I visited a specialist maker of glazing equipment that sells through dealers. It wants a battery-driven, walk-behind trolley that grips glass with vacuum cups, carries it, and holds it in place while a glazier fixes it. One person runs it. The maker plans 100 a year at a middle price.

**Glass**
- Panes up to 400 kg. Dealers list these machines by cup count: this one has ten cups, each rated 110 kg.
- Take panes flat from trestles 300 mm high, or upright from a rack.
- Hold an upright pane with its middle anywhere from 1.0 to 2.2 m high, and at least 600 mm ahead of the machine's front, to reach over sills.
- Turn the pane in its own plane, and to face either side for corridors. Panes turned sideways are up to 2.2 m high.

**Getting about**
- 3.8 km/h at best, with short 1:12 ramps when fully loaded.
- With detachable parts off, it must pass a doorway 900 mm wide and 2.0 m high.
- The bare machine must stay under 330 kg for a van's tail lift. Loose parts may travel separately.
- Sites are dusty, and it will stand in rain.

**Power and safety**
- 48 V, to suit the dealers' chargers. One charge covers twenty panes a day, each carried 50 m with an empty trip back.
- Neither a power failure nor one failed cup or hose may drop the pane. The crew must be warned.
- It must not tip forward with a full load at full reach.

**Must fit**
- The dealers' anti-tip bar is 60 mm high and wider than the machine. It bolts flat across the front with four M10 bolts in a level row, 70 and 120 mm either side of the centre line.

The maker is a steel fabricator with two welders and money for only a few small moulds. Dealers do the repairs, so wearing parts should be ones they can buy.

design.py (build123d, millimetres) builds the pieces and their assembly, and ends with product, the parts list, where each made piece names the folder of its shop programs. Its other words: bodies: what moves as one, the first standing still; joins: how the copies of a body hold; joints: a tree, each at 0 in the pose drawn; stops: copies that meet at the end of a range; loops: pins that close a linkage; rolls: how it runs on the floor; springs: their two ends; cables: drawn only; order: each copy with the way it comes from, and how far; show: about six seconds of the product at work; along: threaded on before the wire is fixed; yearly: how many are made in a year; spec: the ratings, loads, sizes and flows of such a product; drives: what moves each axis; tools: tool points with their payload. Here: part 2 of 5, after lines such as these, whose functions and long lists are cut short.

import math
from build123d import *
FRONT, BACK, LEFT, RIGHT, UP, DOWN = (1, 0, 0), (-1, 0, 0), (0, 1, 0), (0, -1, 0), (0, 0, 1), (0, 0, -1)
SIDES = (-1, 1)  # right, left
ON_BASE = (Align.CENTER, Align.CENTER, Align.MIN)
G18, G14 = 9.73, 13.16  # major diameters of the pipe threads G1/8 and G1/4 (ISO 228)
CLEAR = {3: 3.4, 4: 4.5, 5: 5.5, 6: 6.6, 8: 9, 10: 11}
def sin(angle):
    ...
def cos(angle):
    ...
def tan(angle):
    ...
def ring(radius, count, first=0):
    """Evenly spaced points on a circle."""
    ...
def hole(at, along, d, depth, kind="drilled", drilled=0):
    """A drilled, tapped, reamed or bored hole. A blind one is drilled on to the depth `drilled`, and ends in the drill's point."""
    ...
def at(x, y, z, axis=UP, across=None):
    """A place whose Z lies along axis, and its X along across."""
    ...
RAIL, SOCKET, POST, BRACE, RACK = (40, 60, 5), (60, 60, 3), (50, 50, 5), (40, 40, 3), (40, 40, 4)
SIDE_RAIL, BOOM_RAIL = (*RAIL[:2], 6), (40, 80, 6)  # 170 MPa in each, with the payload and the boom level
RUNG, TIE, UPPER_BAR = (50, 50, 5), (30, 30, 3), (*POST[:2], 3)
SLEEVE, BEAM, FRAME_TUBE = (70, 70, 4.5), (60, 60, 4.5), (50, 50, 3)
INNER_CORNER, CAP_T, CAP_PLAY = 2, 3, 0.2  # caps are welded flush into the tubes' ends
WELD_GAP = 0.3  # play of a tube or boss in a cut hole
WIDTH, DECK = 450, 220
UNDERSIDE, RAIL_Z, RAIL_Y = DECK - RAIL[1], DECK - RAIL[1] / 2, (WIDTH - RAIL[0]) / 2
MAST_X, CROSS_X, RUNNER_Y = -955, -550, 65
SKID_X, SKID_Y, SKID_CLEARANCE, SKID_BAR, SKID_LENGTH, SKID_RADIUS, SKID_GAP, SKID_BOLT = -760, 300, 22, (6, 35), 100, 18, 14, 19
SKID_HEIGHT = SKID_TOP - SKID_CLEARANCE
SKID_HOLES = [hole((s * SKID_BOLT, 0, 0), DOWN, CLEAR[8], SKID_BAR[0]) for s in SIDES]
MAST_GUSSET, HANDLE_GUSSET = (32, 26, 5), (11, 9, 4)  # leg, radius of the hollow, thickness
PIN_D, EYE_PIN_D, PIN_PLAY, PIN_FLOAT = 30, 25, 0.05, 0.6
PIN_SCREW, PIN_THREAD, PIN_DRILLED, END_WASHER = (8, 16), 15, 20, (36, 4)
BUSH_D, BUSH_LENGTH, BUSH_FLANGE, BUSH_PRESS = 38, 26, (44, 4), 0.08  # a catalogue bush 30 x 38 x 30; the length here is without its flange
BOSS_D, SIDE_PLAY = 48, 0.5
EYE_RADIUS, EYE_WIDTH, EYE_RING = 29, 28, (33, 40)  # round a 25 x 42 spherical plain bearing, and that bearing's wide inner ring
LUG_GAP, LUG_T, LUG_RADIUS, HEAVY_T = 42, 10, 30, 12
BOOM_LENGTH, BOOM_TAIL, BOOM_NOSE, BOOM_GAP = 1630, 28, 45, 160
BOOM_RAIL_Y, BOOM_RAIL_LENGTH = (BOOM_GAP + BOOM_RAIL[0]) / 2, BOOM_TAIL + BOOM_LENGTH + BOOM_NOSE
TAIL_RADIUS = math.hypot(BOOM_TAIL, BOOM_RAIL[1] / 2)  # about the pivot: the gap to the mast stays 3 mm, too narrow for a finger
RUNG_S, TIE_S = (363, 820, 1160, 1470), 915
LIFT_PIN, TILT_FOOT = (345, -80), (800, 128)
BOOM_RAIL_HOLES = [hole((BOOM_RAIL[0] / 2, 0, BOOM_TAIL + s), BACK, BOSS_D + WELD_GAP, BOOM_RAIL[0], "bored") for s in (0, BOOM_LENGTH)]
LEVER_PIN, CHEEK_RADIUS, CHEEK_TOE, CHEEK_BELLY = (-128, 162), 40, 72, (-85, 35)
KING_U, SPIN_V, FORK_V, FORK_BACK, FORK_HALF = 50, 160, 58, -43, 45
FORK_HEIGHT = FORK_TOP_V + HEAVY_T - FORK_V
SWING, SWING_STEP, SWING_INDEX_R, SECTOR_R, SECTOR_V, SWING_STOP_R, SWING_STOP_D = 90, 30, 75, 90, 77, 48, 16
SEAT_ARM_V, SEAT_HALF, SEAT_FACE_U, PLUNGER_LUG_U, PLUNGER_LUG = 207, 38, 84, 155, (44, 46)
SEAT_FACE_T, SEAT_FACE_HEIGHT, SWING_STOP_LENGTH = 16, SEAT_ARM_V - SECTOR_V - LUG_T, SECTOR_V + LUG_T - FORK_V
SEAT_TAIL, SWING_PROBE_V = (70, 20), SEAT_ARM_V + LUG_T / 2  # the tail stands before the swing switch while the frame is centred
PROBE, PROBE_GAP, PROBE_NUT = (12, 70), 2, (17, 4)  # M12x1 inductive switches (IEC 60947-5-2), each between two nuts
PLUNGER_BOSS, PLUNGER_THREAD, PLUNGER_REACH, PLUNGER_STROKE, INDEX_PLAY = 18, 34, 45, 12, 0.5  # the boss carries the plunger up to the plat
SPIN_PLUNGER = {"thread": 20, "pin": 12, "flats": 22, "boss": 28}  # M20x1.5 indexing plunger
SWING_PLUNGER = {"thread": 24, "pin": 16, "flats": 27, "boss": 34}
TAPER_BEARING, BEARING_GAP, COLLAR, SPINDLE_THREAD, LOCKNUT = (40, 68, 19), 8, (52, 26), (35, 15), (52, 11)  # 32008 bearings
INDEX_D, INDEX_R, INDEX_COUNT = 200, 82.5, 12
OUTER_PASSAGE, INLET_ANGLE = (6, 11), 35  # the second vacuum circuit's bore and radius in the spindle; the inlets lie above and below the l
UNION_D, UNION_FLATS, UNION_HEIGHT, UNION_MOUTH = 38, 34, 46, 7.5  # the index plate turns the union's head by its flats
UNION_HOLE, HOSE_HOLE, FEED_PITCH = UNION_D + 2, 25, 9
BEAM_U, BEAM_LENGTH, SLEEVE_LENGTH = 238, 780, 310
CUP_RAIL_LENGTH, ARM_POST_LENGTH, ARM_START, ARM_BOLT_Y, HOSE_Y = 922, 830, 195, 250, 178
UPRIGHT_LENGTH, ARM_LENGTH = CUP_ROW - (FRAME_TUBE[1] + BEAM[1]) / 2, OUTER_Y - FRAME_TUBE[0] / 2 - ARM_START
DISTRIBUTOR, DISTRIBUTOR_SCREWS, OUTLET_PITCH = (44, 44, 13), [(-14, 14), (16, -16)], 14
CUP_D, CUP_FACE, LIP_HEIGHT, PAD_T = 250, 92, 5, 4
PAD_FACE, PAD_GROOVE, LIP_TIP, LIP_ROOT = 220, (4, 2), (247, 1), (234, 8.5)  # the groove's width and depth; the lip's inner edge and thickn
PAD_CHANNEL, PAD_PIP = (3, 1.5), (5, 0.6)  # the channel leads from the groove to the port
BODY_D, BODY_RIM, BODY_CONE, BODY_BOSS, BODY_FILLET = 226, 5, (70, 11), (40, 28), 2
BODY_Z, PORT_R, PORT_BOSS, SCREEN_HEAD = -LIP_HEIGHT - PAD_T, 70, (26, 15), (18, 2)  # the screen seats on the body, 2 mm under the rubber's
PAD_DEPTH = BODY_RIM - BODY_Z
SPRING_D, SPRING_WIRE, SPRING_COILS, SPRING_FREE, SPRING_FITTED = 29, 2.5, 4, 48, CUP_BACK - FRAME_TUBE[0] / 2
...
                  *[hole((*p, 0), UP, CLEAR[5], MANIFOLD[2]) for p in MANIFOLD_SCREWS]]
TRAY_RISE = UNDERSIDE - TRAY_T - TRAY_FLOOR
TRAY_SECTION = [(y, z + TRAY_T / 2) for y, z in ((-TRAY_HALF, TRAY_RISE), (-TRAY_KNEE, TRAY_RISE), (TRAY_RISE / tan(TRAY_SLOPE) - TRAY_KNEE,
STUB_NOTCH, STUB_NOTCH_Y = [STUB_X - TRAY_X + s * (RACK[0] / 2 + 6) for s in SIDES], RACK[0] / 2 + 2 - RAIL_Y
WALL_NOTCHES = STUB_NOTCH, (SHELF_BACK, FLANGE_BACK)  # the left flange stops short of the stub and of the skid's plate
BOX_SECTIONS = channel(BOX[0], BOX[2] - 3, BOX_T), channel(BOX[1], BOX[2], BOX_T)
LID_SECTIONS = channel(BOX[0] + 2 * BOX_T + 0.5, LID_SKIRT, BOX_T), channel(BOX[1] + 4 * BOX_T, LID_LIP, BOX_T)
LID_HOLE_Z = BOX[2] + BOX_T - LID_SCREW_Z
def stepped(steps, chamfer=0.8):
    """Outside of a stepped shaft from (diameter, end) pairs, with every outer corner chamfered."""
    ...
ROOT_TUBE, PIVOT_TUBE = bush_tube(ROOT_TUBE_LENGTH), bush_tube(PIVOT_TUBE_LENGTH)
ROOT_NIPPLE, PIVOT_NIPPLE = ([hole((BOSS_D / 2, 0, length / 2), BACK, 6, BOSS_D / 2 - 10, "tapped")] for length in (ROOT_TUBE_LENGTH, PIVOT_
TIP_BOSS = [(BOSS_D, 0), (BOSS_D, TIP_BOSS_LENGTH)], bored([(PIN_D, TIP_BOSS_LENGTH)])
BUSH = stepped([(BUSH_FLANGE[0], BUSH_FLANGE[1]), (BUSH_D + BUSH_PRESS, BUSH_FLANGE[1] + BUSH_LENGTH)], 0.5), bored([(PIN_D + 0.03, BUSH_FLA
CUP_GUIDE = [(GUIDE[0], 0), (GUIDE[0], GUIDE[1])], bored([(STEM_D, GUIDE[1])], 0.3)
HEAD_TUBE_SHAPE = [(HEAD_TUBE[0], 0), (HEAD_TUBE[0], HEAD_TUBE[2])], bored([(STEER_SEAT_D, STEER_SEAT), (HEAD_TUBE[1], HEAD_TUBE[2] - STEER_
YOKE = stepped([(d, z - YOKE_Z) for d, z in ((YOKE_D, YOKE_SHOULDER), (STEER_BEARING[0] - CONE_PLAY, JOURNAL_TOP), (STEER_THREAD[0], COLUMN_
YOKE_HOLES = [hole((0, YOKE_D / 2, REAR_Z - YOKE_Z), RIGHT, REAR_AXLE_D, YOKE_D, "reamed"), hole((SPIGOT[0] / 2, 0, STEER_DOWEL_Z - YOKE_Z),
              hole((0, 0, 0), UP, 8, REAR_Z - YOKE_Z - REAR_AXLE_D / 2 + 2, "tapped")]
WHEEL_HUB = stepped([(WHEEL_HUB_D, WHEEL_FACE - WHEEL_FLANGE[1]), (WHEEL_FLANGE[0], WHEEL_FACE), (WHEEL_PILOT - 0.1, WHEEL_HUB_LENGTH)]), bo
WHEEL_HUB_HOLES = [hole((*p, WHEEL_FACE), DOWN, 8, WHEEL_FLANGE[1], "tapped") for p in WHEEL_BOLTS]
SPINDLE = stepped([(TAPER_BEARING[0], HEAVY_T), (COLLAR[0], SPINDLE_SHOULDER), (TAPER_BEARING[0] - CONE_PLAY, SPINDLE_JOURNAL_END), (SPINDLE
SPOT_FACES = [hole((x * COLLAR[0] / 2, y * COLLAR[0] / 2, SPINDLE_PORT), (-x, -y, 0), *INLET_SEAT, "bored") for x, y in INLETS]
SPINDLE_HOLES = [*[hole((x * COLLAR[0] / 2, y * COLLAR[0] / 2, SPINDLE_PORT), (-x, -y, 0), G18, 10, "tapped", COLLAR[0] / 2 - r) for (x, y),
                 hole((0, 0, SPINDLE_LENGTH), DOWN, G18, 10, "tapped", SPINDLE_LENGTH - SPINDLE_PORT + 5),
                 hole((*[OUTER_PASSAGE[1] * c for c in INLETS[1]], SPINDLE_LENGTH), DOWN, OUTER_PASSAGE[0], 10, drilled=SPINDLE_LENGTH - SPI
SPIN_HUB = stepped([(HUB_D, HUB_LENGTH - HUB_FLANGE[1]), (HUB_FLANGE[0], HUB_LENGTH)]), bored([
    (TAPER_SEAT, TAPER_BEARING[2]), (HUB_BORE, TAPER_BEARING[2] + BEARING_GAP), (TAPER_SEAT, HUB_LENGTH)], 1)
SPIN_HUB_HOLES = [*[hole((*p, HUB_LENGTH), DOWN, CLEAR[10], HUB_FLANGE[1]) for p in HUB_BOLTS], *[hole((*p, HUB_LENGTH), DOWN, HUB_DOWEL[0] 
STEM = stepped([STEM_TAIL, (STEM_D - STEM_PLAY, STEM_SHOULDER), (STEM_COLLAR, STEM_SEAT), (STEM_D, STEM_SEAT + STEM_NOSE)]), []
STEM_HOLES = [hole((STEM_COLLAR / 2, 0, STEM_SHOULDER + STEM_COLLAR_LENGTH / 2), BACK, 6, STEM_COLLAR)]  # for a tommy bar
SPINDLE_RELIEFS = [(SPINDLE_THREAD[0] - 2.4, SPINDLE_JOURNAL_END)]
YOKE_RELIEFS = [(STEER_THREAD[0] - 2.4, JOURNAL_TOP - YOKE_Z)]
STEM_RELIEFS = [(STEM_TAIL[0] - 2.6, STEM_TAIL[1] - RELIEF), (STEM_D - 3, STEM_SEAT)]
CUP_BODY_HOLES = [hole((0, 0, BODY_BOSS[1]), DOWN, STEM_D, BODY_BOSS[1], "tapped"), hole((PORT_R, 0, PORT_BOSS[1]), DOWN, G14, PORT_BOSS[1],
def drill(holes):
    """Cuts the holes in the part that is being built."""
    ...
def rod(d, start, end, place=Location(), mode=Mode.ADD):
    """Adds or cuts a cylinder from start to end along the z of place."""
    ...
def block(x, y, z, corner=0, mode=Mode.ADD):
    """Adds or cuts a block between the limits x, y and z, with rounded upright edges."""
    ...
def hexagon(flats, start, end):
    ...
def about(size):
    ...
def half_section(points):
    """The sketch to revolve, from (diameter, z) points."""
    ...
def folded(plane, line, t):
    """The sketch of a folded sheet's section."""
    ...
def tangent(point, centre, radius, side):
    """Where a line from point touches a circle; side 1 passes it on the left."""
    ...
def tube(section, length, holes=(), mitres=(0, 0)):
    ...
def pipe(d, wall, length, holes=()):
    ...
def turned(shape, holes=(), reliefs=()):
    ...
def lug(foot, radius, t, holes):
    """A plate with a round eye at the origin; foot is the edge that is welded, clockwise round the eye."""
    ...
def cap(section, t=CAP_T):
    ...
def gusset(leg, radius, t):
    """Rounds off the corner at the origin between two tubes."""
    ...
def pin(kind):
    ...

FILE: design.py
def make_skid():
    t, width = SKID_BAR
    with BuildPart() as part:
        with BuildSketch(Plane.XZ):
            for inset, mode in ((0, Mode.ADD), (t, Mode.SUBTRACT)):
                half, top, low = SKID_LENGTH / 2 - inset, -inset, SKID_LENGTH / 2 - SKID_HEIGHT
                with BuildLine():
                    FilletPolyline((-half, low), (-half, top), (half, top), (half, low), radius=SKID_RADIUS + t / 2 - inset)
                    ThreePointArc((half, low), (0, low - half), (-half, low))
                make_face(mode=mode)
            Rectangle(SKID_GAP, 4 * t, mode=Mode.SUBTRACT)
        extrude(amount=width / 2, both=True)
        drill(SKID_HOLES)
    return part.part


# ================================================================ drive and steering
def make_clamp_plate():
    with BuildPart() as part:
        with BuildSketch():
            RectangleRounded(SADDLE[0] + 4, SADDLE[1] + 4, 6)
            with Locations(CLAMP_BOLTS):
                Circle(CLEAR[8] / 2, mode=Mode.SUBTRACT)
        extrude(amount=CLAMP_T)
    return part.part


def make_wheel_hub():
    with BuildPart() as part:
        add(turned(WHEEL_HUB, WHEEL_HUB_HOLES))
        block((0, KEYWAY_TO), about(KEY[0]), (0, WHEEL_HUB_LENGTH), mode=Mode.SUBTRACT)
    return part.part


def make_steering_plate():
    with BuildPart() as part:
        with BuildSketch():
            with Locations((STEER_PLATE_BACK, 0)):
                Rectangle(STEER_PLATE_FRONT - STEER_PLATE_BACK, STEER_PLATE_WIDTH, align=(Align.MIN, Align.CENTER))
            Circle((HEAD_TUBE[0] + WELD_GAP) / 2, mode=Mode.SUBTRACT)
        extrude(amount=HEAVY_T)
        drill(STEER_PLATE_HOLES)
    return part.part


def make_head_tube():
    return turned(HEAD_TUBE_SHAPE)


def make_switch_lug():
    """Welded to the head tube's back, whose axis is the origin."""
    with BuildPart() as part:
        with BuildSketch():
            SlotCenterPoint((-STEER_PROBE_R / 2, 0), (0, 0), PROBE_LUG[0])
            Circle(HEAD_TUBE[0] / 2, mode=Mode.SUBTRACT)
            with Locations((-STEER_PROBE_R, 0)):
                Circle((PROBE[0] + 0.5) / 2, mode=Mode.SUBTRACT)
        extrude(amount=PROBE_LUG[1])
    return part.part


def make_steering_stop():
    return pipe(STOP_D, 0, STOP_LENGTH)


def make_guide_arm():
    return tube(POST, GUIDE_ARM_LENGTH, GUIDE_ARM_HOLES)


def make_column_guide():
    return pipe(*COLUMN_GUIDE, COLUMN_GUIDE_LENGTH)


def make_steering_yoke():
    return turned(YOKE, YOKE_HOLES, YOKE_RELIEFS)


def make_steering_column():
    return pipe(*COLUMN, COLUMN_LENGTH, COLUMN_HOLES)


def make_handle_bar():
    return pipe(HANDLE[0], 0, HANDLE[1])


def make_handle_gusset():
    return gusset(*HANDLE_GUSSET)


def make_rear_axle():
    return pin("axle")


# ================================================================ boom and pivots
def make_boom_rail():
    return tube(BOOM_RAIL, BOOM_RAIL_LENGTH, BOOM_RAIL_HOLES)


def make_boom_cap():
    return cap(BOOM_RAIL)


def make_boom_tail():
    """Closes the rail's rear end with an arc about the pivot, which is the origin."""
    with BuildPart() as part:
        with BuildSketch():
            with BuildLine():
                corners = [(-BOOM_TAIL, z) for z in about(BOOM_RAIL[1])]
                ThreePointArc(corners[0], (-TAIL_RADIUS, 0), corners[1])
                Line(*corners)
            make_face()
        extrude(amount=BOOM_RAIL[0], dir=UP)
    return part.part


def make_boom_rung():
    return tube(RUNG, BOOM_GAP)


def make_boom_tie():
    return tube(TIE, BOOM_GAP)


def make_root_tube():
    return turned(ROOT_TUBE, ROOT_NIPPLE)


def make_pivot_tube():
    return turned(PIVOT_TUBE, PIVOT_NIPPLE)


def make_tip_boss():
    return turned(TIP_BOSS)


def make_lift_lug():
    """Wraps the underside and the front of the first rung."""
    back, front = (RUNG_S[0] + s * RUNG[0] / 2 - LIFT_PIN[0] for s in SIDES)
    under = -RUNG[1] / 2 - LIFT_PIN[1]
    return lug([(back - 20, under), (front, under), (front, under + RUNG[1] - 8), (front + 16, under + RUNG[1] - 8), (front + 16, under - 10)], LUG_RADIUS, LUG_T, EYE_HOLE)


def make_tilt_lug():
    """Stands on the second rung and the tie."""
    top = RUNG[1] / 2 - TILT_FOOT[1]
    return lug([(TIE_S + TIE[0] / 2 - TILT_FOOT[0], top), (RUNG_S[1] - RUNG[0] / 2 - TILT_FOOT[0], top)], LUG_RADIUS - 4, LUG_T, EYE_HOLE)


def make_pivot_bush():
    return turned(BUSH)


def make_boom_pin():
    return pin("boom")


def make_tilt_pin():
    return pin("tilt")


def make_kingpin():
    return pin("king")


def make_actuator_pin():
    return pin("eye")


def make_end_washer():
    with BuildPart() as part:
        with BuildSketch():
            Circle(END_WASHER[0] / 2)
            Circle(CLEAR[PIN_SCREW[0]] / 2, mode=Mode.SUBTRACT)
        extrude(amount=END_WASHER[1])
    return part.part


# ================================================================ head
def make_tilt_cheek():
    back, top = FORK_BACK - HEAVY_T, FORK_V + FORK_HEIGHT
    toe, crown = (CHEEK_TOE, FORK_V), (back - 15, top)
    with BuildPart() as part:
        with BuildSketch():
            Circle(CHEEK_RADIUS)
            with Locations(LEVER_PIN):
                Circle(LUG_RADIUS)
            with BuildLine():
                Polyline((0, 0), tangent(toe, (0, 0), CHEEK_RADIUS, 1), toe, (back, FORK_V), (back, top), crown, tangent(crown, LEVER_PIN, LUG_RADIUS, -1), LEVER_PIN,
                         tangent(CHEEK_BELLY, LEVER_PIN, LUG_RADIUS, 1), CHEEK_BELLY, tangent(CHEEK_BELLY, (0, 0), CHEEK_RADIUS, -1), close=True)
            make_face()
            Circle((BOSS_D + WELD_GAP) / 2, mode=Mode.SUBTRACT)
        extrude(amount=LUG_T)
        drill(CHEEK_HOLES)
    return part.part


def make_fork_back():
    with BuildPart() as part:
        block(about(2 * FORK_HALF), (0, FORK_HEIGHT), (0, HEAVY_T))
        drill([hole((0, SWING_PROBE_V - FORK_V, 0), UP, PROBE[0] + 0.5, HEAVY_T)])
    return part.part


def make_fork_floor():
    """Carries the kingpin, the swing plunger and the swing's stop."""
    with BuildPart() as part:
        with BuildSketch():
            Circle(FORK_HALF)
            with Locations((FORK_BACK - KING_U, 0)):
                Rectangle(KING_U - FORK_BACK, 2 * FORK_HALF, align=(Align.MIN, Align.CENTER))
            SlotCenterPoint((SWING_INDEX_R / 2, 0), (SWING_INDEX_R, 0), SWING_PLUNGER["boss"] + 18)
            with Locations((-SWING_STOP_R, 0)):
                Circle((SWING_STOP_D + WELD_GAP) / 2, mode=Mode.SUBTRACT)
        extrude(amount=HEAVY_T)
        drill(FORK_FLOOR_HOLES)
    return part.part


def make_fork_top():
    return lug([(FORK_BACK - KING_U, s * FORK_HALF) for s in SIDES], LUG_RADIUS + 2, HEAVY_T, PIVOT_HOLE)


def make_swing_stop():
    return pipe(SWING_STOP_D, 0, SWING_STOP_LENGTH)


def make_plunger_boss():
    return pipe(SPIN_PLUNGER["boss"], 0, PLUNGER_BOSS, PLUNGER_BOSS_HOLES)


def make_swing_plunger_boss():
    return pipe(SWING_PLUNGER["boss"], 0, PLUNGER_BOSS, SWING_BOSS_HOLES)


def make_swing_sector():
    """Its two notches meet the stop at the ends of the swing."""
    with BuildPart() as part:
        with BuildSketch():
            Circle(SECTOR_R)
            with Locations((-18, 0)):
                Rectangle(SECTOR_R, 2 * SECTOR_R, align=(Align.MAX, Align.CENTER), mode=Mode.SUBTRACT)
            Circle(SEAT_HALF)
            SlotArc(Edge.make_circle(SWING_STOP_R, start_angle=180 - SWING, end_angle=180 + SWING), SWING_STOP_D + 0.6, mode=Mode.SUBTRACT)
            Circle((BOSS_D + WELD_GAP) / 2, mode=Mode.SUBTRACT)
        extrude(amount=LUG_T)
        drill(SECTOR_HOLES)
    return part.part


def make_seat_arm():
    with BuildPart() as part:
        with BuildSketch():
            Circle(SEAT_HALF)
            Rectangle(PLUNGER_LUG_U + HEAVY_T - KING_U, 2 * SEAT_HALF, align=(Align.MIN, Align.CENTER))
            Rectangle(*SEAT_TAIL, align=(Align.MAX, Align.CENTER))
            Circle((BOSS_D + WELD_GAP) / 2, mode=Mode.SUBTRACT)
        extrude(amount=LUG_T)
    return part.part


def make_seat_face():
    with BuildPart() as part:
        with BuildSketch():
            Rectangle(2 * SEAT_HALF, SEAT_FACE_HEIGHT, align=(Align.CENTER, Align.MIN))
            with Locations((0, SPIN_V - SECTOR_V - LUG_T)):
                Circle((TAPER_BEARING[0] + WELD_GAP) / 2, mode=Mode.SUBTRACT)
        extrude(amount=SEAT_FACE_T)
    return part.part


def make_plunger_lug():
    with BuildPart() as part:
        with BuildSketch() as plan:
            Rectangle(*PLUNGER_LUG, align=(Align.CENTER, Align.MIN))
            fillet(plan.vertices().group_by(Axis.Y)[-1], 16)
        extrude(amount=HEAVY_T)
        drill(PLUNGER_LUG_HOLES)
    return part.part


def make_spindle():
    """Drilled for both vacuum circuits."""
    return turned(SPINDLE, SPOT_FACES + SPINDLE_HOLES, SPINDLE_RELIEFS)


def make_spin_hub():
    return turned(SPIN_HUB, SPIN_HUB_HOLES)


# ================================================================ cup frame and cups
def make_index_plate():
    with BuildPart() as part:
        with BuildSketch(mode=Mode.PRIVATE) as opening:
            Circle(UNION_HOLE / 2)
            Rectangle(UNION_FLATS + 1, 2 * UNION_HOLE, mode=Mode.INTERSECT)
        with BuildSketch():
            Circle(INDEX_D / 2)
            add(opening.sketch, mode=Mode.SUBTRACT)
        extrude(amount=HEAVY_T)
        drill(INDEX_HOLES)
    return part.part


def make_beam_sleeve():
    return tube(SLEEVE, SLEEVE_LENGTH, SLEEVE_HOLES)


def make_main_beam():
    return tube(BEAM, BEAM_LENGTH, BEAM_HOLES)


def make_frame_upright():
    return tube(FRAME_TUBE, UPRIGHT_LENGTH)


def make_cup_rail():
    return tube(FRAME_TUBE, CUP_RAIL_LENGTH, CUP_RAIL_HOLES)


def make_extension_arm():
    return tube(FRAME_TUBE, ARM_LENGTH, ARM_HOLES)


def make_arm_post():
    return tube(FRAME_TUBE, ARM_POST_LENGTH, ARM_POST_HOLES)


def make_stem_guide():
    return turned(CUP_GUIDE)


def make_cup_stem():
    return turned(STEM, STEM_HOLES, STEM_RELIEFS)


def make_cup_spring():
    return pipe(SPRING_D, SPRING_WIRE, SPRING_FITTED)


def cup_casting():
    """The cup's body as cast: its flat face on z = 0, its back upward."""
    with BuildPart() as part:
        revolve(half_section([(0, 0), (BODY_D, 0), (BODY_D - 1, BODY_RIM), BODY_CONE, (BODY_BOSS[0] + 2, BODY_CONE[1] + 2), BODY_BOSS, (0, BODY_BOSS[1])]), Axis.Z)
        with Locations((PORT_R, 0, 0)):
            Cone(PORT_BOSS[0] / 2 + 1.5, PORT_BOSS[0] / 2, PORT_BOSS[1], align=ON_BASE)
        feet = [e for e in part.edges() if BODY_RIM < (e @ 0.3).Z < PORT_BOSS[1] - 0.5 and e.geom_type != GeomType.LINE and e.length < 4 * BODY_BOSS[0]]
        fillet(feet, BODY_FILLET)
    return part.part


def make_cup_body():
    with BuildPart() as part:
        add(cup_casting())
        drill(CUP_BODY_HOLES)
    return part.part

def make_cup_pad():
    """A flat rubber face that backs the glass, a groove round it, and a thin flared lip; its skirt lies round the body's rim."""
    face, groove = -LIP_HEIGHT, -LIP_HEIGHT - PAD_GROOVE[1]
    with BuildPart() as part:
        revolve(half_section([(0, face), (PAD_FACE, face), (PAD_FACE + PAD_GROOVE[1], groove), (PAD_FACE + 2 * PAD_GROOVE[0], groove), (LIP_TIP[0], 0), (CUP_D, 0), (CUP_D, -LIP_TIP[1]),
                              (LIP_ROOT[0], -LIP_ROOT[1]), (LIP_ROOT[0] - 1, -PAD_DEPTH), (BODY_D + 0.3, -PAD_DEPTH), (BODY_D + 0.1, BODY_Z), (0, BODY_Z)]), Axis.Z)
        rod(SCREEN_HEAD[0] + 1, BODY_Z, 0, Pos(PORT_R, 0, 0), Mode.SUBTRACT)
        block((PORT_R, PAD_FACE / 2 + PAD_GROOVE[1]), about(PAD_CHANNEL[0]), (face - PAD_CHANNEL[1], face), mode=Mode.SUBTRACT)
        for x in (0, -PORT_R):
            rod(PAD_PIP[0], face - PAD_PIP[1], face, Pos(x, 0, 0), Mode.SUBTRACT)
    return part.part


def cover_room(inset):
    """The cover's outside, or with an inset its inside."""
    radius, top, bottom, hem = COVER_D / 2 - inset, COVER_TOP - inset, inset - COVER_DEPTH, COVER_HEM_Z - COVER_T + inset
    tuck, band = COVER_D / 2 - COVER_EDGE - 3 + inset / 2, COVER_MOUTH / 2 + COVER_HEM + inset / 2
    with BuildPart(mode=Mode.PRIVATE) as part:
        with BuildSketch(Plane.XZ) as section:
            with BuildLine():
                Polyline((0, top), (0, hem), (band, hem), (tuck, bottom), (radius, bottom), (radius, top), close=True)
            make_face()
            fillet(section.vertices().group_by(Axis.X)[-1], COVER_EDGE - inset)
        revolve(axis=Axis.Z)
        with Locations((0, 0, -COVER_DEPTH / 2)), PolarLocations(COVER_D / 2 + GATHER_R - GATHER_DEPTH, GATHERS, 180 / GATHERS):
            Cylinder(GATHER_R + inset, 2 * COVER_DEPTH, rotation=(0, GATHER_LEAN, 0), mode=Mode.SUBTRACT)
    return part.part


def make_cup_cover():
    with BuildPart() as part:
        add(cover_room(0))
        rod(COVER_MOUTH + 2 * COVER_T, -COVER_DEPTH, COVER_HEM_Z)
        add(cover_room(COVER_T), mode=Mode.SUBTRACT)
        rod(COVER_MOUTH, -COVER_DEPTH, COVER_HEM_Z / 2, mode=Mode.SUBTRACT)
    return part.part


# ================================================================ boxes and covers
def make_battery_box():
    with BuildPart() as part:
        extrude(folded(Plane.XZ, BOX_SECTIONS[0], BOX_T), BOX[1] / 2 - 2 * BOX_T, both=True)
        extrude(folded(Plane.YZ, BOX_SECTIONS[1], BOX_T), BOX[0] / 2 - 2 * BOX_T, both=True)
        drill([hole((0, y, 0), UP, CLEAR[6], BOX_T) for y in STRAP_SCREW_Y] + [hole((*p, 0), UP, GROMMET_HOLE, BOX_T) for p in BOX_GLANDS.values()])
        drill([hole((MAST_X - BOX_X, s * BOX[1] / 2, z), (0, -s, 0), CLEAR[6], BOX_T) for s in SIDES for z in BOX_SCREW_Z])
        drill([hole((-BOX[0] / 2, *ISOLATOR_AT), FRONT, PANEL_HOLE, BOX_T), *[hole((x, BOX[1] / 2, z), RIGHT, PANEL_HOLE, BOX_T) for x, z in (CHARGE_AT, GAUGE_AT)]])
        drill(BOX_HOLES)
    return part.part


def make_box_shim():
    with BuildPart() as part:
        with BuildSketch():
            with Locations((0, sum(BOX_SCREW_Z) / 2)):
                RectangleRounded(*SHIM[:2], 3)
            with Locations([(0, z) for z in BOX_SCREW_Z]):
                Circle(CLEAR[6] / 2, mode=Mode.SUBTRACT)
        extrude(amount=SHIM[2])
    return part.part


def make_battery_lid():
    """Skirts at front and back, and a lip at each side behind the posts."""
    with BuildPart() as part:
        extrude(folded(Plane.XZ, LID_SECTIONS[0], BOX_T), BOX[1] / 2, both=True)
        extrude(folded(Plane.YZ.offset(LID_LIP_X[0]), LID_SECTIONS[1], BOX_T), LID_LIP_X[1] - LID_LIP_X[0], dir=FRONT)
        drill([hole((LID_SECTIONS[0][0][0] - BOX_T / 2, s * LID_SCREW_Y, LID_HOLE_Z), FRONT, CLEAR[5], BOX_T) for s in SIDES])
    return part.part


def make_battery_pad():
    with BuildPart() as part:
        block(about(BATTERY_PAD[0]), (0, BATTERY_PAD[1]), (0, BATTERY_PAD[2]), 3)
    return part.part


def make_battery_strap():
    with BuildPart() as part:
        with BuildSketch():
            with Locations((0, sum(STRAP_SCREW_Y) / 2)):
                RectangleRounded(STRAP[0], STRAP_SCREW_Y[1] - STRAP_SCREW_Y[0] + 16, 3)
            with Locations([(0, y) for y in STRAP_SCREW_Y]):
                Circle(CLEAR[6] / 2, mode=Mode.SUBTRACT)
        extrude(amount=STRAP[1])
    return part.part


def make_bay_tray():
    with BuildPart() as part:
        extrude(folded(Plane.YZ.offset(SHELF_BACK), TRAY_SECTION, TRAY_T), TRAY_LENGTH / 2 - SHELF_BACK, dir=FRONT)
        for x, y in (((SHELF_BACK, -TRAY_LENGTH / 2), SHELF_Y), (STUB_NOTCH, STUB_NOTCH_Y)):
            block(x, (-WIDTH, y), (0, 2 * TRAY_RISE), mode=Mode.SUBTRACT)
        for x in WALL_NOTCHES:
            block(x, (SHELF_Y, WIDTH), (WALL_TOP, 2 * TRAY_RISE), mode=Mode.SUBTRACT)
        drill([hole((*p, TRAY_RISE), UP, CLEAR[6], TRAY_T) for p in TRAY_SCREWS])
        drill(TRAY_HOLES)
    return part.part


def tunnel_section(plane, wall):
    half, height = TUNNEL[0] / 2 + wall, TUNNEL[1] + wall
    top = half - height * tan(HOOD_DRAFT)
    with BuildSketch(plane, mode=Mode.PRIVATE) as section:
        with BuildLine():
            Polyline((-half, 0), (half, 0), (top, height), (-top, height), close=True)
        make_face()
        fillet(section.vertices().group_by(Axis.Y)[-1], TUNNEL_EDGE + wall)
    return section.sketch


def dome(back, height, wall):
    """A drafted, rounded block from x = back to the cover's front, grown by wall."""
    length, width, lean = HOOD[0] / 2 - back, HOOD[1], (height + wall) * tan(HOOD_DRAFT)
    with BuildPart(mode=Mode.PRIVATE) as part:
        for z, grow in ((0, wall), (height + wall, wall - lean)):
            with BuildSketch(Plane((back + length / 2, 0, z))):
                RectangleRounded(length + 2 * grow, width + 2 * grow, HOOD_CORNER + grow)
        loft(ruled=True)
        fillet(part.edges().group_by(Axis.Z)[-1], HOOD_EDGE + wall)
    return part.part


def hood_form(wall, flange=HOOD_FLANGE):
    """The room under the bay cover with its step, crease and cable tunnel, grown by wall."""
    (length, _, height), crease = HOOD, HOOD_CREASE
    with BuildPart(mode=Mode.PRIVATE) as part:
        add(dome(-length / 2, height - HOOD_STEP[1], wall))
        add(dome(HOOD_STEP[0], height, wall))
        rod(2 * (crease["radius"] - wall), *about(length), at(*crease["at"], height + crease["radius"] - crease["depth"], (cos(crease["angle"]), sin(crease["angle"]), 0), UP), Mode.SUBTRACT)
        extrude(tunnel_section(Plane((0, TUNNEL_Y, 0), x_dir=LEFT, z_dir=FRONT), wall), length / 2 + flange, dir=BACK)
    return part.part


def make_bay_cover():
    with BuildPart() as part:
        block(about(HOOD[0] + 2 * HOOD_FLANGE), about(HOOD[1] + 2 * HOOD_FLANGE), (0, HOOD_T))
        add(hood_form(HOOD_T))
        add(hood_form(0), mode=Mode.SUBTRACT)
        drill(HOOD_HOLES)
    return part.part


def make_cover_gasket():
    with BuildPart() as part:
        with BuildSketch():
            RectangleRounded(HOOD[0] + 2 * HOOD_FLANGE, HOOD[1] + 2 * HOOD_FLANGE, 3)
            RectangleRounded(*HOOD[:2], HOOD_CORNER, mode=Mode.SUBTRACT)
            with Locations(HOOD_SCREWS):
                Circle(CLEAR[4] / 2, mode=Mode.SUBTRACT)
        extrude(amount=GASKET_T)
    return part.part


def make_tunnel_grommet():
    """One of two layers, which the cover squeezes round each cable. The knife cuts by which the cables go in aren't drawn"""
    with BuildPart() as part:
        extrude(tunnel_section(Plane.XY, GASKET_SQUEEZE), TUNNEL_FOAM, dir=UP)
        drill([hole((LANE_Y[column] - TUNNEL_Y, LANE_Z[row] - GASKET_T, 0), UP, d, TUNNEL_FOAM) for column, row, d in LANES.values()])
    return part.part


def make_manifold():
    """Two galleries, tank side and cup side, which the release valve bridges."""
    with BuildPart() as part:
        Box(*MANIFOLD, align=ON_BASE)
        drill(MANIFOLD_HOLES)
    return part.part


def make_relay_board():
    with BuildPart() as part:
        with BuildSketch():
            Rectangle(*BOARD[:2])
            with Locations(BOARD_HOLES):
                Circle(3.2 / 2, mode=Mode.SUBTRACT)
            with Locations(PLUG_PEGS):
                Circle(3 / 2, mode=Mode.SUBTRACT)
        extrude(amount=BOARD[2])
    return part.part


# ================================================================ bought fasteners and bearings
HEAD_D, FLATS, NUT_HEIGHT = {3: 5.5, 4: 7, 5: 8.5, 6: 10, 8: 13, 10: 16}, {6: 10, 8: 13, 10: 16, 12: 18, 20: 30}, {6: (5.2, 7), 8: (6.8, 9.2), 10: (8.4, 11.4), 12: (10.8, 14.4), 20: (18, 24)}
KEY_SIZE, WASHER = {3: 2.5, 4: 3, 5: 4, 6: 5, 8: 6, 10: 8}, {8: (8.4, 16, 1.6), 12: (13, 24, 2.5), 20: (21, 37, 3)}


def socket_screw(d, length, button=False):
    head, height = (1.9 * d if d < 6 else 1.75 * d, 0.55 * d) if button else (HEAD_D[d], d)
    crown = [(head, 0.15 * d), (0.8 * head, 0.4 * d), (0.85 * d, height)] if button else [(head, 0.9 * height), (0.9 * head, height)]
    with BuildPart() as part:
        revolve(half_section([(0, -length), (d - 1, -length), (d, 0.5 - length), (d, 0), (head, 0), *crown, (0, height)]), Axis.Z)
        with BuildSketch(Plane.XY.offset(height)):
            RegularPolygon(KEY_SIZE[d] * (0.4 if button else 0.5), 6, major_radius=False)
        extrude(amount=-0.55 * height, mode=Mode.SUBTRACT)
    return part.part


def hex_bolt(d, length):
    with BuildPart() as part:
        revolve(half_section([(0, -length), (d - 1.2, -length), (d, 0.6 - length), (d, 0), (0, 0)]), Axis.Z)
        hexagon(FLATS[d], 0, {8: 5.3, 10: 6.4}[d])
    return part.part


def lock_nut(d):
    with BuildPart() as part:
        hexagon(FLATS[d], 0, NUT_HEIGHT[d][0])
        rod(0.9 * FLATS[d], *NUT_HEIGHT[d])
        rod(d, 0, NUT_HEIGHT[d][1], mode=Mode.SUBTRACT)
    return part.part


def annulus(bore, outside, start, end):
    with BuildPart() as part:
        rod(outside, start, end)
        rod(bore, start, end, mode=Mode.SUBTRACT)
    return part.part


def washer(d):
    return annulus(*WASHER[d][:2], 0, WASHER[d][2])


def dowel(d, length):
    return turned((stepped([(d, length)], d / 10), []))


def make_spring_pin():
    d, length = STEER_DOWEL
    return turned((stepped([(d, length)], 0.5), [(d - 3, 0), (d - 3, length)]))


def make_clinch_nut():
    shank, depth, body, height = CLINCH
    return revolved([(4, -depth), (shank, -depth), (shank, 0), (body, 0), (body, height), (4, height)])


def cable_tie(section, lines):
    """A band drawn tight round a tube and the cables that lie on it."""
    width, height, wall = section
    with BuildPart() as part:
        with BuildSketch():
            for grow, mode in ((BAND_T, Mode.ADD), (0, Mode.SUBTRACT)):
                radius = wall + INNER_CORNER
                rounds = [((a * (width / 2 - radius), b * (height / 2 - radius)), radius + grow) for a in SIDES for b in SIDES] + [(p, BAND_ROOM + grow) for p in lines]
                add(wrapped(rounds), mode=mode)
        extrude(amount=BAND_WIDTH / 2, both=True)
    return part.part


def wrapped(rounds):
    """The face inside a string that is drawn round (centre, radius) circles."""
    outermost = [max(rounds, key=lambda c: c[0][0] * cos(a + 0.5) + c[0][1] * sin(a + 0.5) + c[1]) for a in range(360)]
    touched = [c for k, c in enumerate(outermost) if c != outermost[k - 1]]
    on = lambda c, a: (c[0][0] + c[1] * cos(a), c[0][1] + c[1] * sin(a))
    normals = [math.degrees(math.atan2(q[1] - p[1], q[0] - p[0]) - math.acos((r - s) / math.dist(p, q))) for (p, r), (q, s) in zip(touched, touched[1:] + touched[:1])]
    with BuildSketch(mode=Mode.PRIVATE) as face:
        with BuildLine():
            for k, circle in enumerate(touched):
                start, end = normals[k - 1], normals[k]
                ThreePointArc(on(circle, start), on(circle, start + (end - start) % 360 / 2), on(circle, end))
                Line(on(circle, end), on(touched[(k + 1) % len(touched)], end))
        make_face()
    return face.sketch


def revolved(points):
    with BuildPart() as part:
        revolve(half_section(points), Axis.Z)
    return part.part


def make_set_screw():
    return revolved([(0, -16), (6.8, -16), (8, -15.4), (8, 0), (4, 0), (4, -4), (0, -4)])


def make_grease_nipple():
    with BuildPart() as part:
        revolve(half_section([(0, -4), (6, -4), (6, 0), (4, 3), (4, 6), (6.5, 7.5), (6.5, 9), (4, 10.5), (0, 10.5)]), Axis.Z)
        hexagon(7, 0, 3)
    return part.part


def bearing_cone(bore, outside, width):
    """A sealed tapered bearing's inner ring with its rollers; its wide face lies on z = 0."""
    return revolved([(bore, 0), (bore + 13, 0), (bore + 13, 1), (outside - 4.2, 3), (outside - 10.2, width - 1), (bore + 9, width - 1), (bore + 9, width), (bore, width)])


def bearing_cup(bore, outside, width):
    return revolved([(outside - 4.8, 4.7), (outside, 4.7), (outside, width), (outside - 10.1, width), (outside - 10.1, width - 1)])


def shaft_nut(d, outside, height):
    with BuildPart() as part:
        add(annulus(d, outside, 0, height))
        with PolarLocations(outside / 2, 4):
            Box(4, 5, height, align=ON_BASE, mode=Mode.SUBTRACT)
    return part.part


def tube_plug(section):
    inner = section[0] - 2 * section[2] + 0.08  # the ribs, as they are pressed in
    with BuildPart() as part:
        block(about(section[0]), about(section[1]), (0, 4), section[2] + INNER_CORNER)
        block(about(inner), about(inner), (-14, 0), INNER_CORNER)
        block(about(inner - 5), about(inner - 5), (-14, 0), mode=Mode.SUBTRACT)
    return part.part


def make_column_plug():
    bore = COLUMN[0] - 2 * COLUMN[1] + 0.08
    return revolved([(0, -5), (bore, -5), (bore, 0), (COLUMN[0], 0), (COLUMN[0] - 2, 1.5), (0, 1.5)])


def grommet(bore):
    """A rubber sleeve that seals on its cable and in its hole; its groove has room for the wall's coat."""
    d, wall = GROMMET_HOLE, GROMMET_WALL + 0.1
    return revolved([(bore, 1.5), (d + 4, 1.5), (d + 4, 0), (d, 0), (d, -wall), (d + 1.5, -wall), (d - 1, -wall - 2), (bore, -wall - 2)])


# ================================================================ bought drives and wheels
def actuator_eye(z, neck):
    across = at(0, 0, z, LEFT)
    rod(2 * EYE_RADIUS, *about(EYE_WIDTH), across)
    rod(EYE_RING[0], *about(EYE_RING[1]), across)
    block(about(40), about(EYE_WIDTH), sorted((z, z + neck)), 8)
    rod(EYE_PIN_D, *about(EYE_RING[1]), across, Mode.SUBTRACT)


def actuator_barrel(unit):
    start, top = unit["start"], unit["barrel"] - 5
    with BuildPart() as part:
        revolve(half_section([(0, start), (BARREL_D - 10, start), (BARREL_D, start + 8), (BARREL_D, top), (0, top)]), Axis.Z)
        rod(BARREL_HEAD[0], top - BARREL_HEAD[1], top)
        actuator_eye(0, start)
        block((0, unit["offset"] - unit["tank"][0] / 2), about(44), (unit["tank"][2] - 30, unit["block"] + 10))
        rod(BORE_D, start + 15, start + 15 + PISTON + unit["open"] - unit["shut"] + 1, mode=Mode.SUBTRACT)
        rod(unit["rod"] + 0.1, start + 15, top, mode=Mode.SUBTRACT)
    return part.part


def actuator_gland(unit):
    top = unit["barrel"]
    return revolved([(unit["rod"] + 0.1, top - 5), (BARREL_D, top - 5), (BARREL_D, top - 2), (BARREL_D - 4, top), (unit["rod"] + 0.1, top)])


def actuator_rod(unit):
    piston = unit["start"] + 15.5 + unit["drawn"] - unit["shut"]
    with BuildPart() as part:
        rod(BORE_D - 0.1, piston, piston + PISTON)
        rod(unit["rod"], piston, unit["drawn"] - EYE_RADIUS)
        actuator_eye(unit["drawn"], -32)
    return part.part


def pack_limits(unit, grow=0):
    size = unit["tank"][0]
    return (unit["offset"] - size / 2, unit["offset"] + size / 2 + grow), about(size + 2 * grow)


def actuator_reservoir(unit):
    with BuildPart() as part:
        block(*pack_limits(unit), unit["tank"][1:], 14)
        fillet(part.edges().group_by(Axis.Z)[0], 5)
    return part.part


def actuator_block(unit):
    """Gear pump, two holding valves, two reliefs, and the knob that lets the load down without power."""
    middle = (unit["tank"][2] + unit["block"]) / 2
    with BuildPart() as part:
        block(*pack_limits(unit, 2), (unit["tank"][2], unit["block"]), 8)
        for x in about(unit["tank"][0] / 2):
            rod(16, *about(unit["tank"][0] + 16), at(unit["offset"] + x, 0, middle, LEFT))
        for d, start, end in ((8, 0, 8), (18, 8, 14)):
            rod(d, start, end, at(unit["offset"] + unit["tank"][0] / 2, 0, middle, FRONT))
    return part.part


def actuator_motor(unit):
    """With its end cap and two tie bolts."""
    (d, top), axis = unit["motor"], Pos(unit["offset"], 0, 0)
    with BuildPart() as part:
        rod(d - 2, unit["block"] + 10, top - MOTOR_CAP, axis)
        rod(d, top - MOTOR_CAP, top, axis)
        fillet(part.edges().group_by(Axis.Z)[-1], 3)
        for y in about(d - 20):
            rod(8, top, top + 4, axis * Pos(0, y, 0))
        block(*pack_limits(unit), (unit["block"], unit["block"] + 10), 12)
        rod(14, d / 2 - 4, d / 2 + 8, at(unit["offset"], 0, top - 22, RIGHT))
    return part.part


def make_axle_housing():
    """Gearcase with two stages and the differential, axle tubes and saddles; the axle lies along y."""
    motor, idler, across = (MOTOR_AT[0], MOTOR_AT[1] - AXLE_Z), (6, -18), at(0, 0, 0, LEFT)
    (lip, seam), (rib_height, rib_length, rib_t), middle = GEARCASE_SEAM, GEARCASE_RIB, sum(GEARCASE_Y) / 2
    with BuildPart() as part:
        for grow, width in ((0, GEARCASE_Y[1] - GEARCASE_Y[0]), (lip, seam)):
            extrude(Plane.XZ.offset(-middle) * wrapped([(idler, 52 + grow), (motor, 42 + grow), ((0, 0), 46 + grow)]), width / 2, both=True)
        for (x, z), radius, angles in ((idler, 52, (-150, -90, -30, 30)), (motor, 42, (60, 120, 180))):
            for angle in angles:  # the screws of the two halves
                rod(12, *about(3 * seam), at(x + (radius + 2) * cos(angle), middle, z + (radius + 2) * sin(angle), LEFT))
        rod(AXLE_TUBE, -AXLE_END, AXLE_END, across)
        for s, y in zip(SIDES, GEARCASE_Y):
            with Locations(at(0, y, 0, (0, s, 0))):
                Cone(35, AXLE_TUBE / 2 + 3, 60, align=ON_BASE)
            for side in (FRONT, UP):
                with BuildSketch(Plane((0, y, 0), x_dir=(0, s, 0), z_dir=side)):
                    Polygon((0, -rib_height), (rib_length, 2 - AXLE_TUBE / 2), (rib_length, AXLE_TUBE / 2 - 2), (0, rib_height), align=None)
                extrude(amount=rib_t / 2, both=True)
            top = UNDERSIDE - AXLE_Z
            block(about(SADDLE[0]), [s * RAIL_Y + y for y in about(SADDLE[1])], (top - SADDLE[2], top), 6)
            drill([hole((x, s * RAIL_Y + y, top), DOWN, CLEAR[8], SADDLE[2]) for x, y in CLAMP_BOLTS])
            drill([hole((0, s * AXLE_END, 0), (0, -s, 0), SHAFT_INNER[0] + 0.06, SHAFT_INNER[1] - (WHEEL_HUB_Y - AXLE_END) + 0.2)])
    return part.part


def make_axle_motor():
    """With its spring-applied brake at the free end."""
    end = MOTOR_LENGTH + BRAKE[1]
    with BuildPart() as part:
        revolve(half_section([(0, 0), (MOTOR_D - 8, 0), (MOTOR_D, 4), (MOTOR_D, BAND[0]), (MOTOR_D - 4, BAND[0]), (MOTOR_D - 4, sum(BAND)), (MOTOR_D, sum(BAND)), (MOTOR_D, MOTOR_LENGTH - 5),
                              (MOTOR_D - 10, MOTOR_LENGTH), (BRAKE[0], MOTOR_LENGTH), (BRAKE[0], end - 4), (BRAKE[0] - 8, end), (0, end)]), Axis.Z)
        for gland in MOTOR_GLANDS:
            rod(14, MOTOR_D / 2 - 6, MOTOR_D / 2 + 8, gland)
        rod(10, BRAKE[0] / 2 - 4, BRAKE[0] / 2 + 8, at(0, 0, MOTOR_LENGTH + BRAKE[1] / 2, BACK))
    return part.part


def make_motor_band():
    """Covers the brushes, and closes with a buckle."""
    with BuildPart() as part:
        rod(MOTOR_D + 4, BAND[0], sum(BAND))
        with Locations(Rot(0, 0, -25) * Pos(MOTOR_D / 2 + 1, 0, BAND[0] + BAND[1] / 2)):
            Box(2 * BUCKLE[0], *BUCKLE[1:])
        rod(MOTOR_D - 4, BAND[0], sum(BAND), mode=Mode.SUBTRACT)
    return part.part


def make_half_shaft():
    """z = 0 is the shoulder that the hub stops on."""
    end = WHEEL_HUB_LENGTH - 1
    with BuildPart() as part:
        rod(SHAFT_INNER[0], -SHAFT_INNER[1], 0)
        rod(SHAFT_D - SHAFT_PLAY, 0, end)
        rod(SHAFT_THREAD[0], end, end + SHAFT_THREAD[1])
        block((SHAFT_D / 2 - KEY_SEAT, SHAFT_D), about(KEY[0]), (KEY_START, KEY_START + KEY[2]), mode=Mode.SUBTRACT)
    return part.part


def make_wheel_key():
    with BuildPart() as part:
        block((SHAFT_D / 2 - KEY_SEAT, SHAFT_D / 2 - KEY_SEAT + KEY[1]), about(KEY[0]), (KEY_START, KEY_START + KEY[2]))
    return part.part


def rim_seat():
    half = RIM_WIDTH / 2
    return [(RIM_LIP, RIM_T - half), (RIM_D, 13 - half), (RIM_D, half - 13), (RIM_LIP, half - RIM_T)]


def make_wheel_rim():
    half, well = RIM_WIDTH / 2, RIM_D - 2 * RIM_T
    with BuildPart() as part:
        revolve(half_section([*rim_seat(), (RIM_LIP, half), (RIM_LIP - 4, half), (well, half - 11), (well, RIM_OFFSET + RIM_DISC), (WHEEL_PILOT, RIM_OFFSET + RIM_DISC), (WHEEL_PILOT, RIM_OFFSET),
                              (well, RIM_OFFSET), (well, 11 - half), (RIM_LIP - 4, -half), (RIM_LIP, -half)]), Axis.Z)
        drill([hole((*p, RIM_OFFSET), UP, CLEAR[8], RIM_DISC) for p in WHEEL_BOLTS])
    return part.part


def tyre_section(sink):
    half, radius, seat = TYRE_WIDTH / 2 - sink / 4, TYRE_D / 2 - sink, [(d / 2, z) for d, z in rim_seat()]
    with BuildSketch(Plane.XZ, mode=Mode.PRIVATE) as section:
        with BuildLine():
            Polyline(seat)
            ThreePointArc((radius - 10, -half + 7), (radius, 0), (radius - 10, half - 7))
            for s, end in zip(SIDES, (seat[0], seat[-1])):
                ThreePointArc(end, (radius - 36, s * half), (radius - 10, s * (half - 7)))
        make_face()
    return section.sketch


def make_tyre():
    """Solid, with a diamond tread."""
    with BuildPart() as part:
        revolve(tyre_section(0), Axis.Z)
        with BuildPart(mode=Mode.INTERSECT):
            for row in range(-3, 4):
                with Locations((0, 0, row * 13)):
                    with PolarLocations(TYRE_D / 2 - 6, TREAD_COUNT, 180 / TREAD_COUNT * (row % 2)):
                        Box(22, 13.5, 13.5, rotation=(45, 0, 0))
        revolve(tyre_section(TREAD_DEPTH), Axis.Z)
    return part.part


def make_rear_wheel():
    """Polyurethane tread on an iron centre with roller bearings; it is crowned, and so swivels on a small patch."""
    bore, outer, shoulder = (REAR_AXLE_D + 0.03) / 2, REAR_WIDTH, REAR_D / 2 - REAR_CROWN
    with BuildPart() as part:
        with BuildSketch(Plane.XZ) as section:
            with BuildLine():
                Polyline((shoulder, outer), (48, outer), (46, outer - 8), (22, outer - 8), (20, outer), (bore, outer), (bore, 0), (20, 0), (20, 8), (46, 8), (48, 2), (shoulder, 2))
                ThreePointArc((shoulder, 2), (REAR_D / 2, outer / 2 + 1), (shoulder, outer))
            make_face()
            fillet(section.vertices().group_by(Axis.X)[-1], 5)
        revolve(axis=Axis.Z)
    return part.part


def grip(side):
    with BuildPart() as part:
        rod(GRIP_D[side], 0, GRIP_LENGTH)
        fillet(part.edges().group_by(Axis.Z)[-1], 4)
        rod(HANDLE[0] - 0.4, 0, GRIP_LENGTH - 4, mode=Mode.SUBTRACT)
    return part.part


def make_column_bush():
    outside, bore = COLUMN_GUIDE[0] - 2 * COLUMN_GUIDE[1] + BUSH_PRESS, COLUMN[0] + 0.3
    return revolved([(bore, -25), (outside, -25), (outside, 0), (COLUMN_GUIDE[0], 0), (COLUMN_GUIDE[0], 2), (bore, 2)])


def plunger_body(plunger):
    with BuildPart() as part:
        rod(plunger["thread"], 0, PLUNGER_THREAD)
        hexagon(plunger["flats"], -10, 0)
        rod(plunger["thread"] - 2, -22, -10)
        rod(plunger["pin"] + 0.06, -4 - PLUNGER_STROKE, PLUNGER_THREAD, mode=Mode.SUBTRACT)
        rod(8.1, -22, 0, mode=Mode.SUBTRACT)
    return part.part


def plunger_pin(plunger):
    d = plunger["pin"]
    return revolved([(0, -44), (22, -44), (30, -40), (30, -34), (18, -28), (18, -22), (8, -22), (8, -4), (d, -4), (d, PLUNGER_REACH - 1), (d - 2, PLUNGER_REACH), (0, PLUNGER_REACH)])


# ================================================================ bought vacuum parts: each seats on z = 0, its thread below
AIR_BORE, PORT_THREAD = 6, 7
FITTING_LENGTH, CUP_VALVE_LENGTH, CHECK_VALVE_LENGTH, FILTER_LENGTH, SWITCH_LENGTH = 20, 42, 40, 58, 42


def push_in(thread, flats, length):
    with BuildPart() as part:
        rod(thread, -PORT_THREAD, 0)
        hexagon(flats, 0, length - 10)
        rod(HOSE_D + 5, length - 10, length)
        rod(AIR_BORE, -PORT_THREAD, length, mode=Mode.SUBTRACT)
        rod(HOSE_D + 0.1, length - 12, length, mode=Mode.SUBTRACT)
    return part.part


def make_cup_valve():
    with BuildPart() as part:
        add(push_in(G14, 17, CUP_VALVE_LENGTH))
        rod(8, 8, 14, at(0, 0, 16, FRONT))
        block((14, 18), about(8), (10, 34), 1.5)
    return part.part


def make_cup_screen():
    """A screwdriver takes it out through the pad's hole."""
    d, height = SCREEN_HEAD
    with BuildPart() as part:
        revolve(half_section([(8, -6), (G14, -6), (G14, 0), (d, 0), (d, height / 2), (d - 2, height), (11, height), (11, 0.5), (8, 0.5)]), Axis.Z)
        block(about(d + 1), about(2), (0.8, height), mode=Mode.SUBTRACT)
    return part.part


def make_port_plug():
    with BuildPart() as part:
        rod(G18, -PORT_THREAD, 0)
        with BuildSketch():
            RegularPolygon(2.5, 6, major_radius=False)
        extrude(amount=-4, mode=Mode.SUBTRACT)
    return part.part


def make_vacuum_filter():
    with BuildPart() as part:
        add(push_in(G18, 18, FILTER_LENGTH))
        rod(24, 8, 34, at(0, 0, 30, FRONT))
        fillet(part.edges().group_by(Axis.X)[-1], 7)
    return part.part


def make_vacuum_switch():
    with BuildPart() as part:
        rod(G18, -PORT_THREAD, 0)
        hexagon(14, 0, 8)
        rod(28, 8, 20)
        block(about(12), about(22), (20, SWITCH_LENGTH), 2)
    return part.part


def make_vacuum_gauge():
    with BuildPart() as part:
        rod(G18, -PORT_THREAD, 0)
        hexagon(12, 0, 14)
        rod(40, 14, 36)
        rod(36, 34, 36, mode=Mode.SUBTRACT)
    return part.part


def make_release_valve():
    """One coil joins the two galleries; the other shuts the tank's and vents the cups'. Without power it stays as it is."""
    with BuildPart() as part:
        block(about(MANIFOLD[0] - 4), about(50), (0, VALVE_BASE), 2)
        for s in SIDES:
            block(about(22), sorted((s * 22, s * 54)), (1, 23), 3)
        drill([hole((s * VALVE_SCREW_X, 0, 0), UP, CLEAR[4], VALVE_BASE) for s in SIDES] + [hole((0, s * VALVE_PORT_Y, 0), UP, 4, VALVE_BASE / 2) for s in SIDES])
        rod(4, *about(2 * VALVE_PORT_Y + 4), at(0, 0, VALVE_BASE / 2, LEFT), Mode.SUBTRACT)
    return part.part


def make_reserve_tank():
    """Centred on the origin, with its feet toward x, and on its back an elbow that points up."""
    (d, length), (face, bolt, t), (out, level, rise) = TANK, TANK_FOOT, TANK_ELBOW
    neck, mouth = at(0, 0, level, BACK), Pos(-out, 0, level)
    with BuildPart() as part:
        rod(d, *about(length))
        fillet(part.edges().filter_by(GeomType.CIRCLE), 20)
        for z in TANK_SCREW_Z:
            block((face - t, face), (-bolt - 8, 10), [z + v for v in about(25)])
            block((0, face), about(20), [z + v for v in about(25)])
            drill([hole((face, -bolt, z), BACK, CLEAR[5], t)])
        rod(HOSE_D + 3, d / 2 - 2, out, neck)
        rod(HOSE_D + 5, -8, rise, mouth)
        rod(d - 4, *about(length - 40), mode=Mode.SUBTRACT)
        rod(AIR_BORE - 1, 0, out, neck, Mode.SUBTRACT)
        rod(HOSE_D + 0.1, -4, rise, mouth, Mode.SUBTRACT)
    return part.part


def make_union_stem():
    """Circuit A comes through its middle, and B through a sealed groove in its face."""
    bore, radius = OUTER_PASSAGE
    with BuildPart() as part:
        rod(G18, -PORT_THREAD, 0)
        hexagon(41, 0, 8)
        rod(30, 8, 18)
        rod(12, 18, 25)
        rod(AIR_BORE, -PORT_THREAD, 25, mode=Mode.SUBTRACT)
        add(annulus(2 * radius - bore, 2 * radius + bore, 0, 4), mode=Mode.SUBTRACT)
        for x, y in ring(radius, 2, -INLET_ANGLE):
            rod(bore - 1, 0, 18, Pos(x, y, 0), Mode.SUBTRACT)
    return part.part

def make_union_head():
    """Four mouths in its end: the lower two are circuit A, the upper two B."""
    with BuildPart() as part:
        rod(UNION_D, 8.1, UNION_HEIGHT)
        block(about(UNION_FLATS), about(2 * UNION_D), (0, UNION_HEIGHT), mode=Mode.INTERSECT)
        for d, end in ((30.06, 18.1), (28, 22), (12.06, 25.1), (AIR_BORE, 32)):
            rod(d, 8, end, mode=Mode.SUBTRACT)
        block(about(2 * UNION_MOUTH), (-UNION_MOUTH - 2, 0), (27, 32), mode=Mode.SUBTRACT)
        for x in about(2 * UNION_MOUTH):
            for y, start in zip(about(2 * UNION_MOUTH), (27, 18)):
                rod(AIR_BORE, start, UNION_HEIGHT, Pos(x, y, 0), Mode.SUBTRACT)
                rod(HOSE_D + 0.1, UNION_HEIGHT - 12, UNION_HEIGHT, Pos(x, y, 0), Mode.SUBTRACT)
    return part.part


def distributor(outlets):
    """One inlet and three outlets for 8 mm hose, or two; the one with two lies on the other."""
    (length, width, height), (near, far), feed = DISTRIBUTOR, about(OUTLET_PITCH), FEED_PITCH / 2
    mouths = {3: [(-length / 2, -feed, FRONT), (length / 2, near, BACK), (near, -width / 2, LEFT), (far, width / 2, RIGHT)],
              2: [(-length / 2, feed, FRONT), (length / 2, far, BACK), (far, -width / 2, LEFT)]}[outlets]
    with BuildPart() as part:
        block(about(length), about(width), (0, height), 4)
        drill([hole((x, y, height / 2), along, HOSE_D + 0.1, 14) for x, y, along in mouths])
        block(about(22), about(22), (3, height - 3), 4, Mode.SUBTRACT)
        drill([hole((*p, 0), UP, CLEAR[4], height) for p in DISTRIBUTOR_SCREWS])
    return part.part


# ================================================================ bought electrical parts
DEVICE_DEPTH = 30


def make_battery():
    with BuildPart() as part:
        block(about(BATTERY[0]), about(BATTERY[1]), (0, BATTERY[2]), 5)
        for x, y in TERMINALS.values():
            rod(STUD[0], 0, STUD[1], Pos(x, y - BATTERY_Y, BATTERY[2]))
    return part.part


def make_isolator():
    """Its body lies inside the wall, with two M8 studs; neck and key come out through the hole."""
    (d, depth), (stud, reach, apart) = ISOLATOR_BODY, ISOLATOR_STUD
    with BuildPart() as part:
        rod(d, -depth, 0)
        rod(PANEL_D, 0, 14)
        block(about(5), about(20), (14, 32), 2)
        for s in SIDES:
            rod(stud, -depth - reach, -depth, Pos(s * apart, 0, 0))
    return part.part


def make_load_cell():
    """Its boss touches only the bearing's cone."""
    (d, height), (boss, step), (x, reach, z) = LOAD_CELL, LOAD_CELL_BOSS, LOAD_CELL_GLAND
    with BuildPart() as part:
        rod(d, 0, height - step)
        rod(boss, 0, height)
        rod(8, -4, reach, at(x, 0, z, LEFT))
        rod(STEER_BEARING[0] + 0.05, 0, height, mode=Mode.SUBTRACT)
    return part.part


def switch_case():
    length, width, height = SWITCH_CASE
    with BuildPart() as part:
        block(about(length), about(width), (0, height), 4)
        drill([hole((x, 0, 0), UP, CLEAR[6], height) for x in SWITCH_SCREWS])
    return part.part


def probe():
    """An inductive switch; its face lies on z = 0."""
    d, length = PROBE
    return turned((stepped([(d, length - 4), (d - 3, length)], 0.5), []))


def make_switch_nut():
    with BuildPart() as part:
        hexagon(PROBE_NUT[0], 0, PROBE_NUT[1])
        rod(PROBE[0], 0, PROBE_NUT[1], mode=Mode.SUBTRACT)
    return part.part


def make_alarm_beacon():
    """A sounder with its ring of mouths, under a flashing lamp."""
    d, base, height = BEACON
    with BuildPart() as part:
        rod(d - 4, base, height)
        fillet(part.edges().group_by(Axis.Z)[-1], 12)
        rod(d, 0, base)
        block(about(14), about(2 * BEACON_SCREWS[1] + 14), (0, FOOT_T), 5)
        with Locations((0, 0, base - 8)), PolarLocations(d / 2, 8, 22.5):
            Box(8, 9, 6, mode=Mode.SUBTRACT)
        drill([hole((0, y, 0), UP, CLEAR[5], FOOT_T) for y in BEACON_SCREWS])
    return part.part


def module(size, on_top=(), on_side=(), side=1, fins=0):
    """A potted or cased unit, with terminal studs on its top and on one side."""
    length, width, height = size
    with BuildPart() as part:
        block(about(length), about(width), (0, height), 3)
        for x, y in foot_holes(0, 0, size):
            block([x + v for v in about(FOOT)], [y + v for v in about(FOOT)], (FOOT_T, height), mode=Mode.SUBTRACT)
            drill([hole((x, y, 0), UP, CLEAR[4], FOOT_T)])
        if fins:
            with Locations((0, 0, height)), GridLocations(1, (width - 2 * FOOT) / (fins + 1), 1, fins):
                Box(length, 3, 8, mode=Mode.SUBTRACT)
        for place in [*[Pos(x, y, height) for x, y in on_top], *[at(x, side * width / 2, z, (0, side, 0)) for x, z in on_side]]:
            rod(STUD[0], 0, STUD[1], place)
    return part.part


def make_vacuum_pump():
    """The motor lies between two crankcases, each under its head."""
    length, width, height = size = BAY_UNITS["Vacuum pump"][2]
    middle = (length - PUMP_HEAD[0]) / 2
    with BuildPart() as part:
        block(about(length), about(width), (0, FOOT_T), 3)
        rod(PUMP_MOTOR, -middle, middle, at(0, 0, LANE_Z[2], FRONT))
        rod(10, 0, PUMP_MOTOR / 2 + 6, at(0, 0, LANE_Z[2], RIGHT))
        for s, (x, y) in zip(SIDES, PUMP_INLETS):
            rod(PUMP_CASE, 0, height, Pos(s * middle, 0, 0))
            rod(PUMP_HEAD[0], height - PUMP_HEAD[1], height, Pos(s * middle, 0, 0))
            rod(HOSE_D + 7, 0, 22, at(x, y, PUMP_INLET_Z, FRONT))
            drill([hole((x, y, PUMP_INLET_Z), FRONT, HOSE_D + 0.1, 12)])
        drill([hole((*p, 0), UP, CLEAR[4], FOOT_T) for p in foot_holes(0, 0, size)])
    return part.part
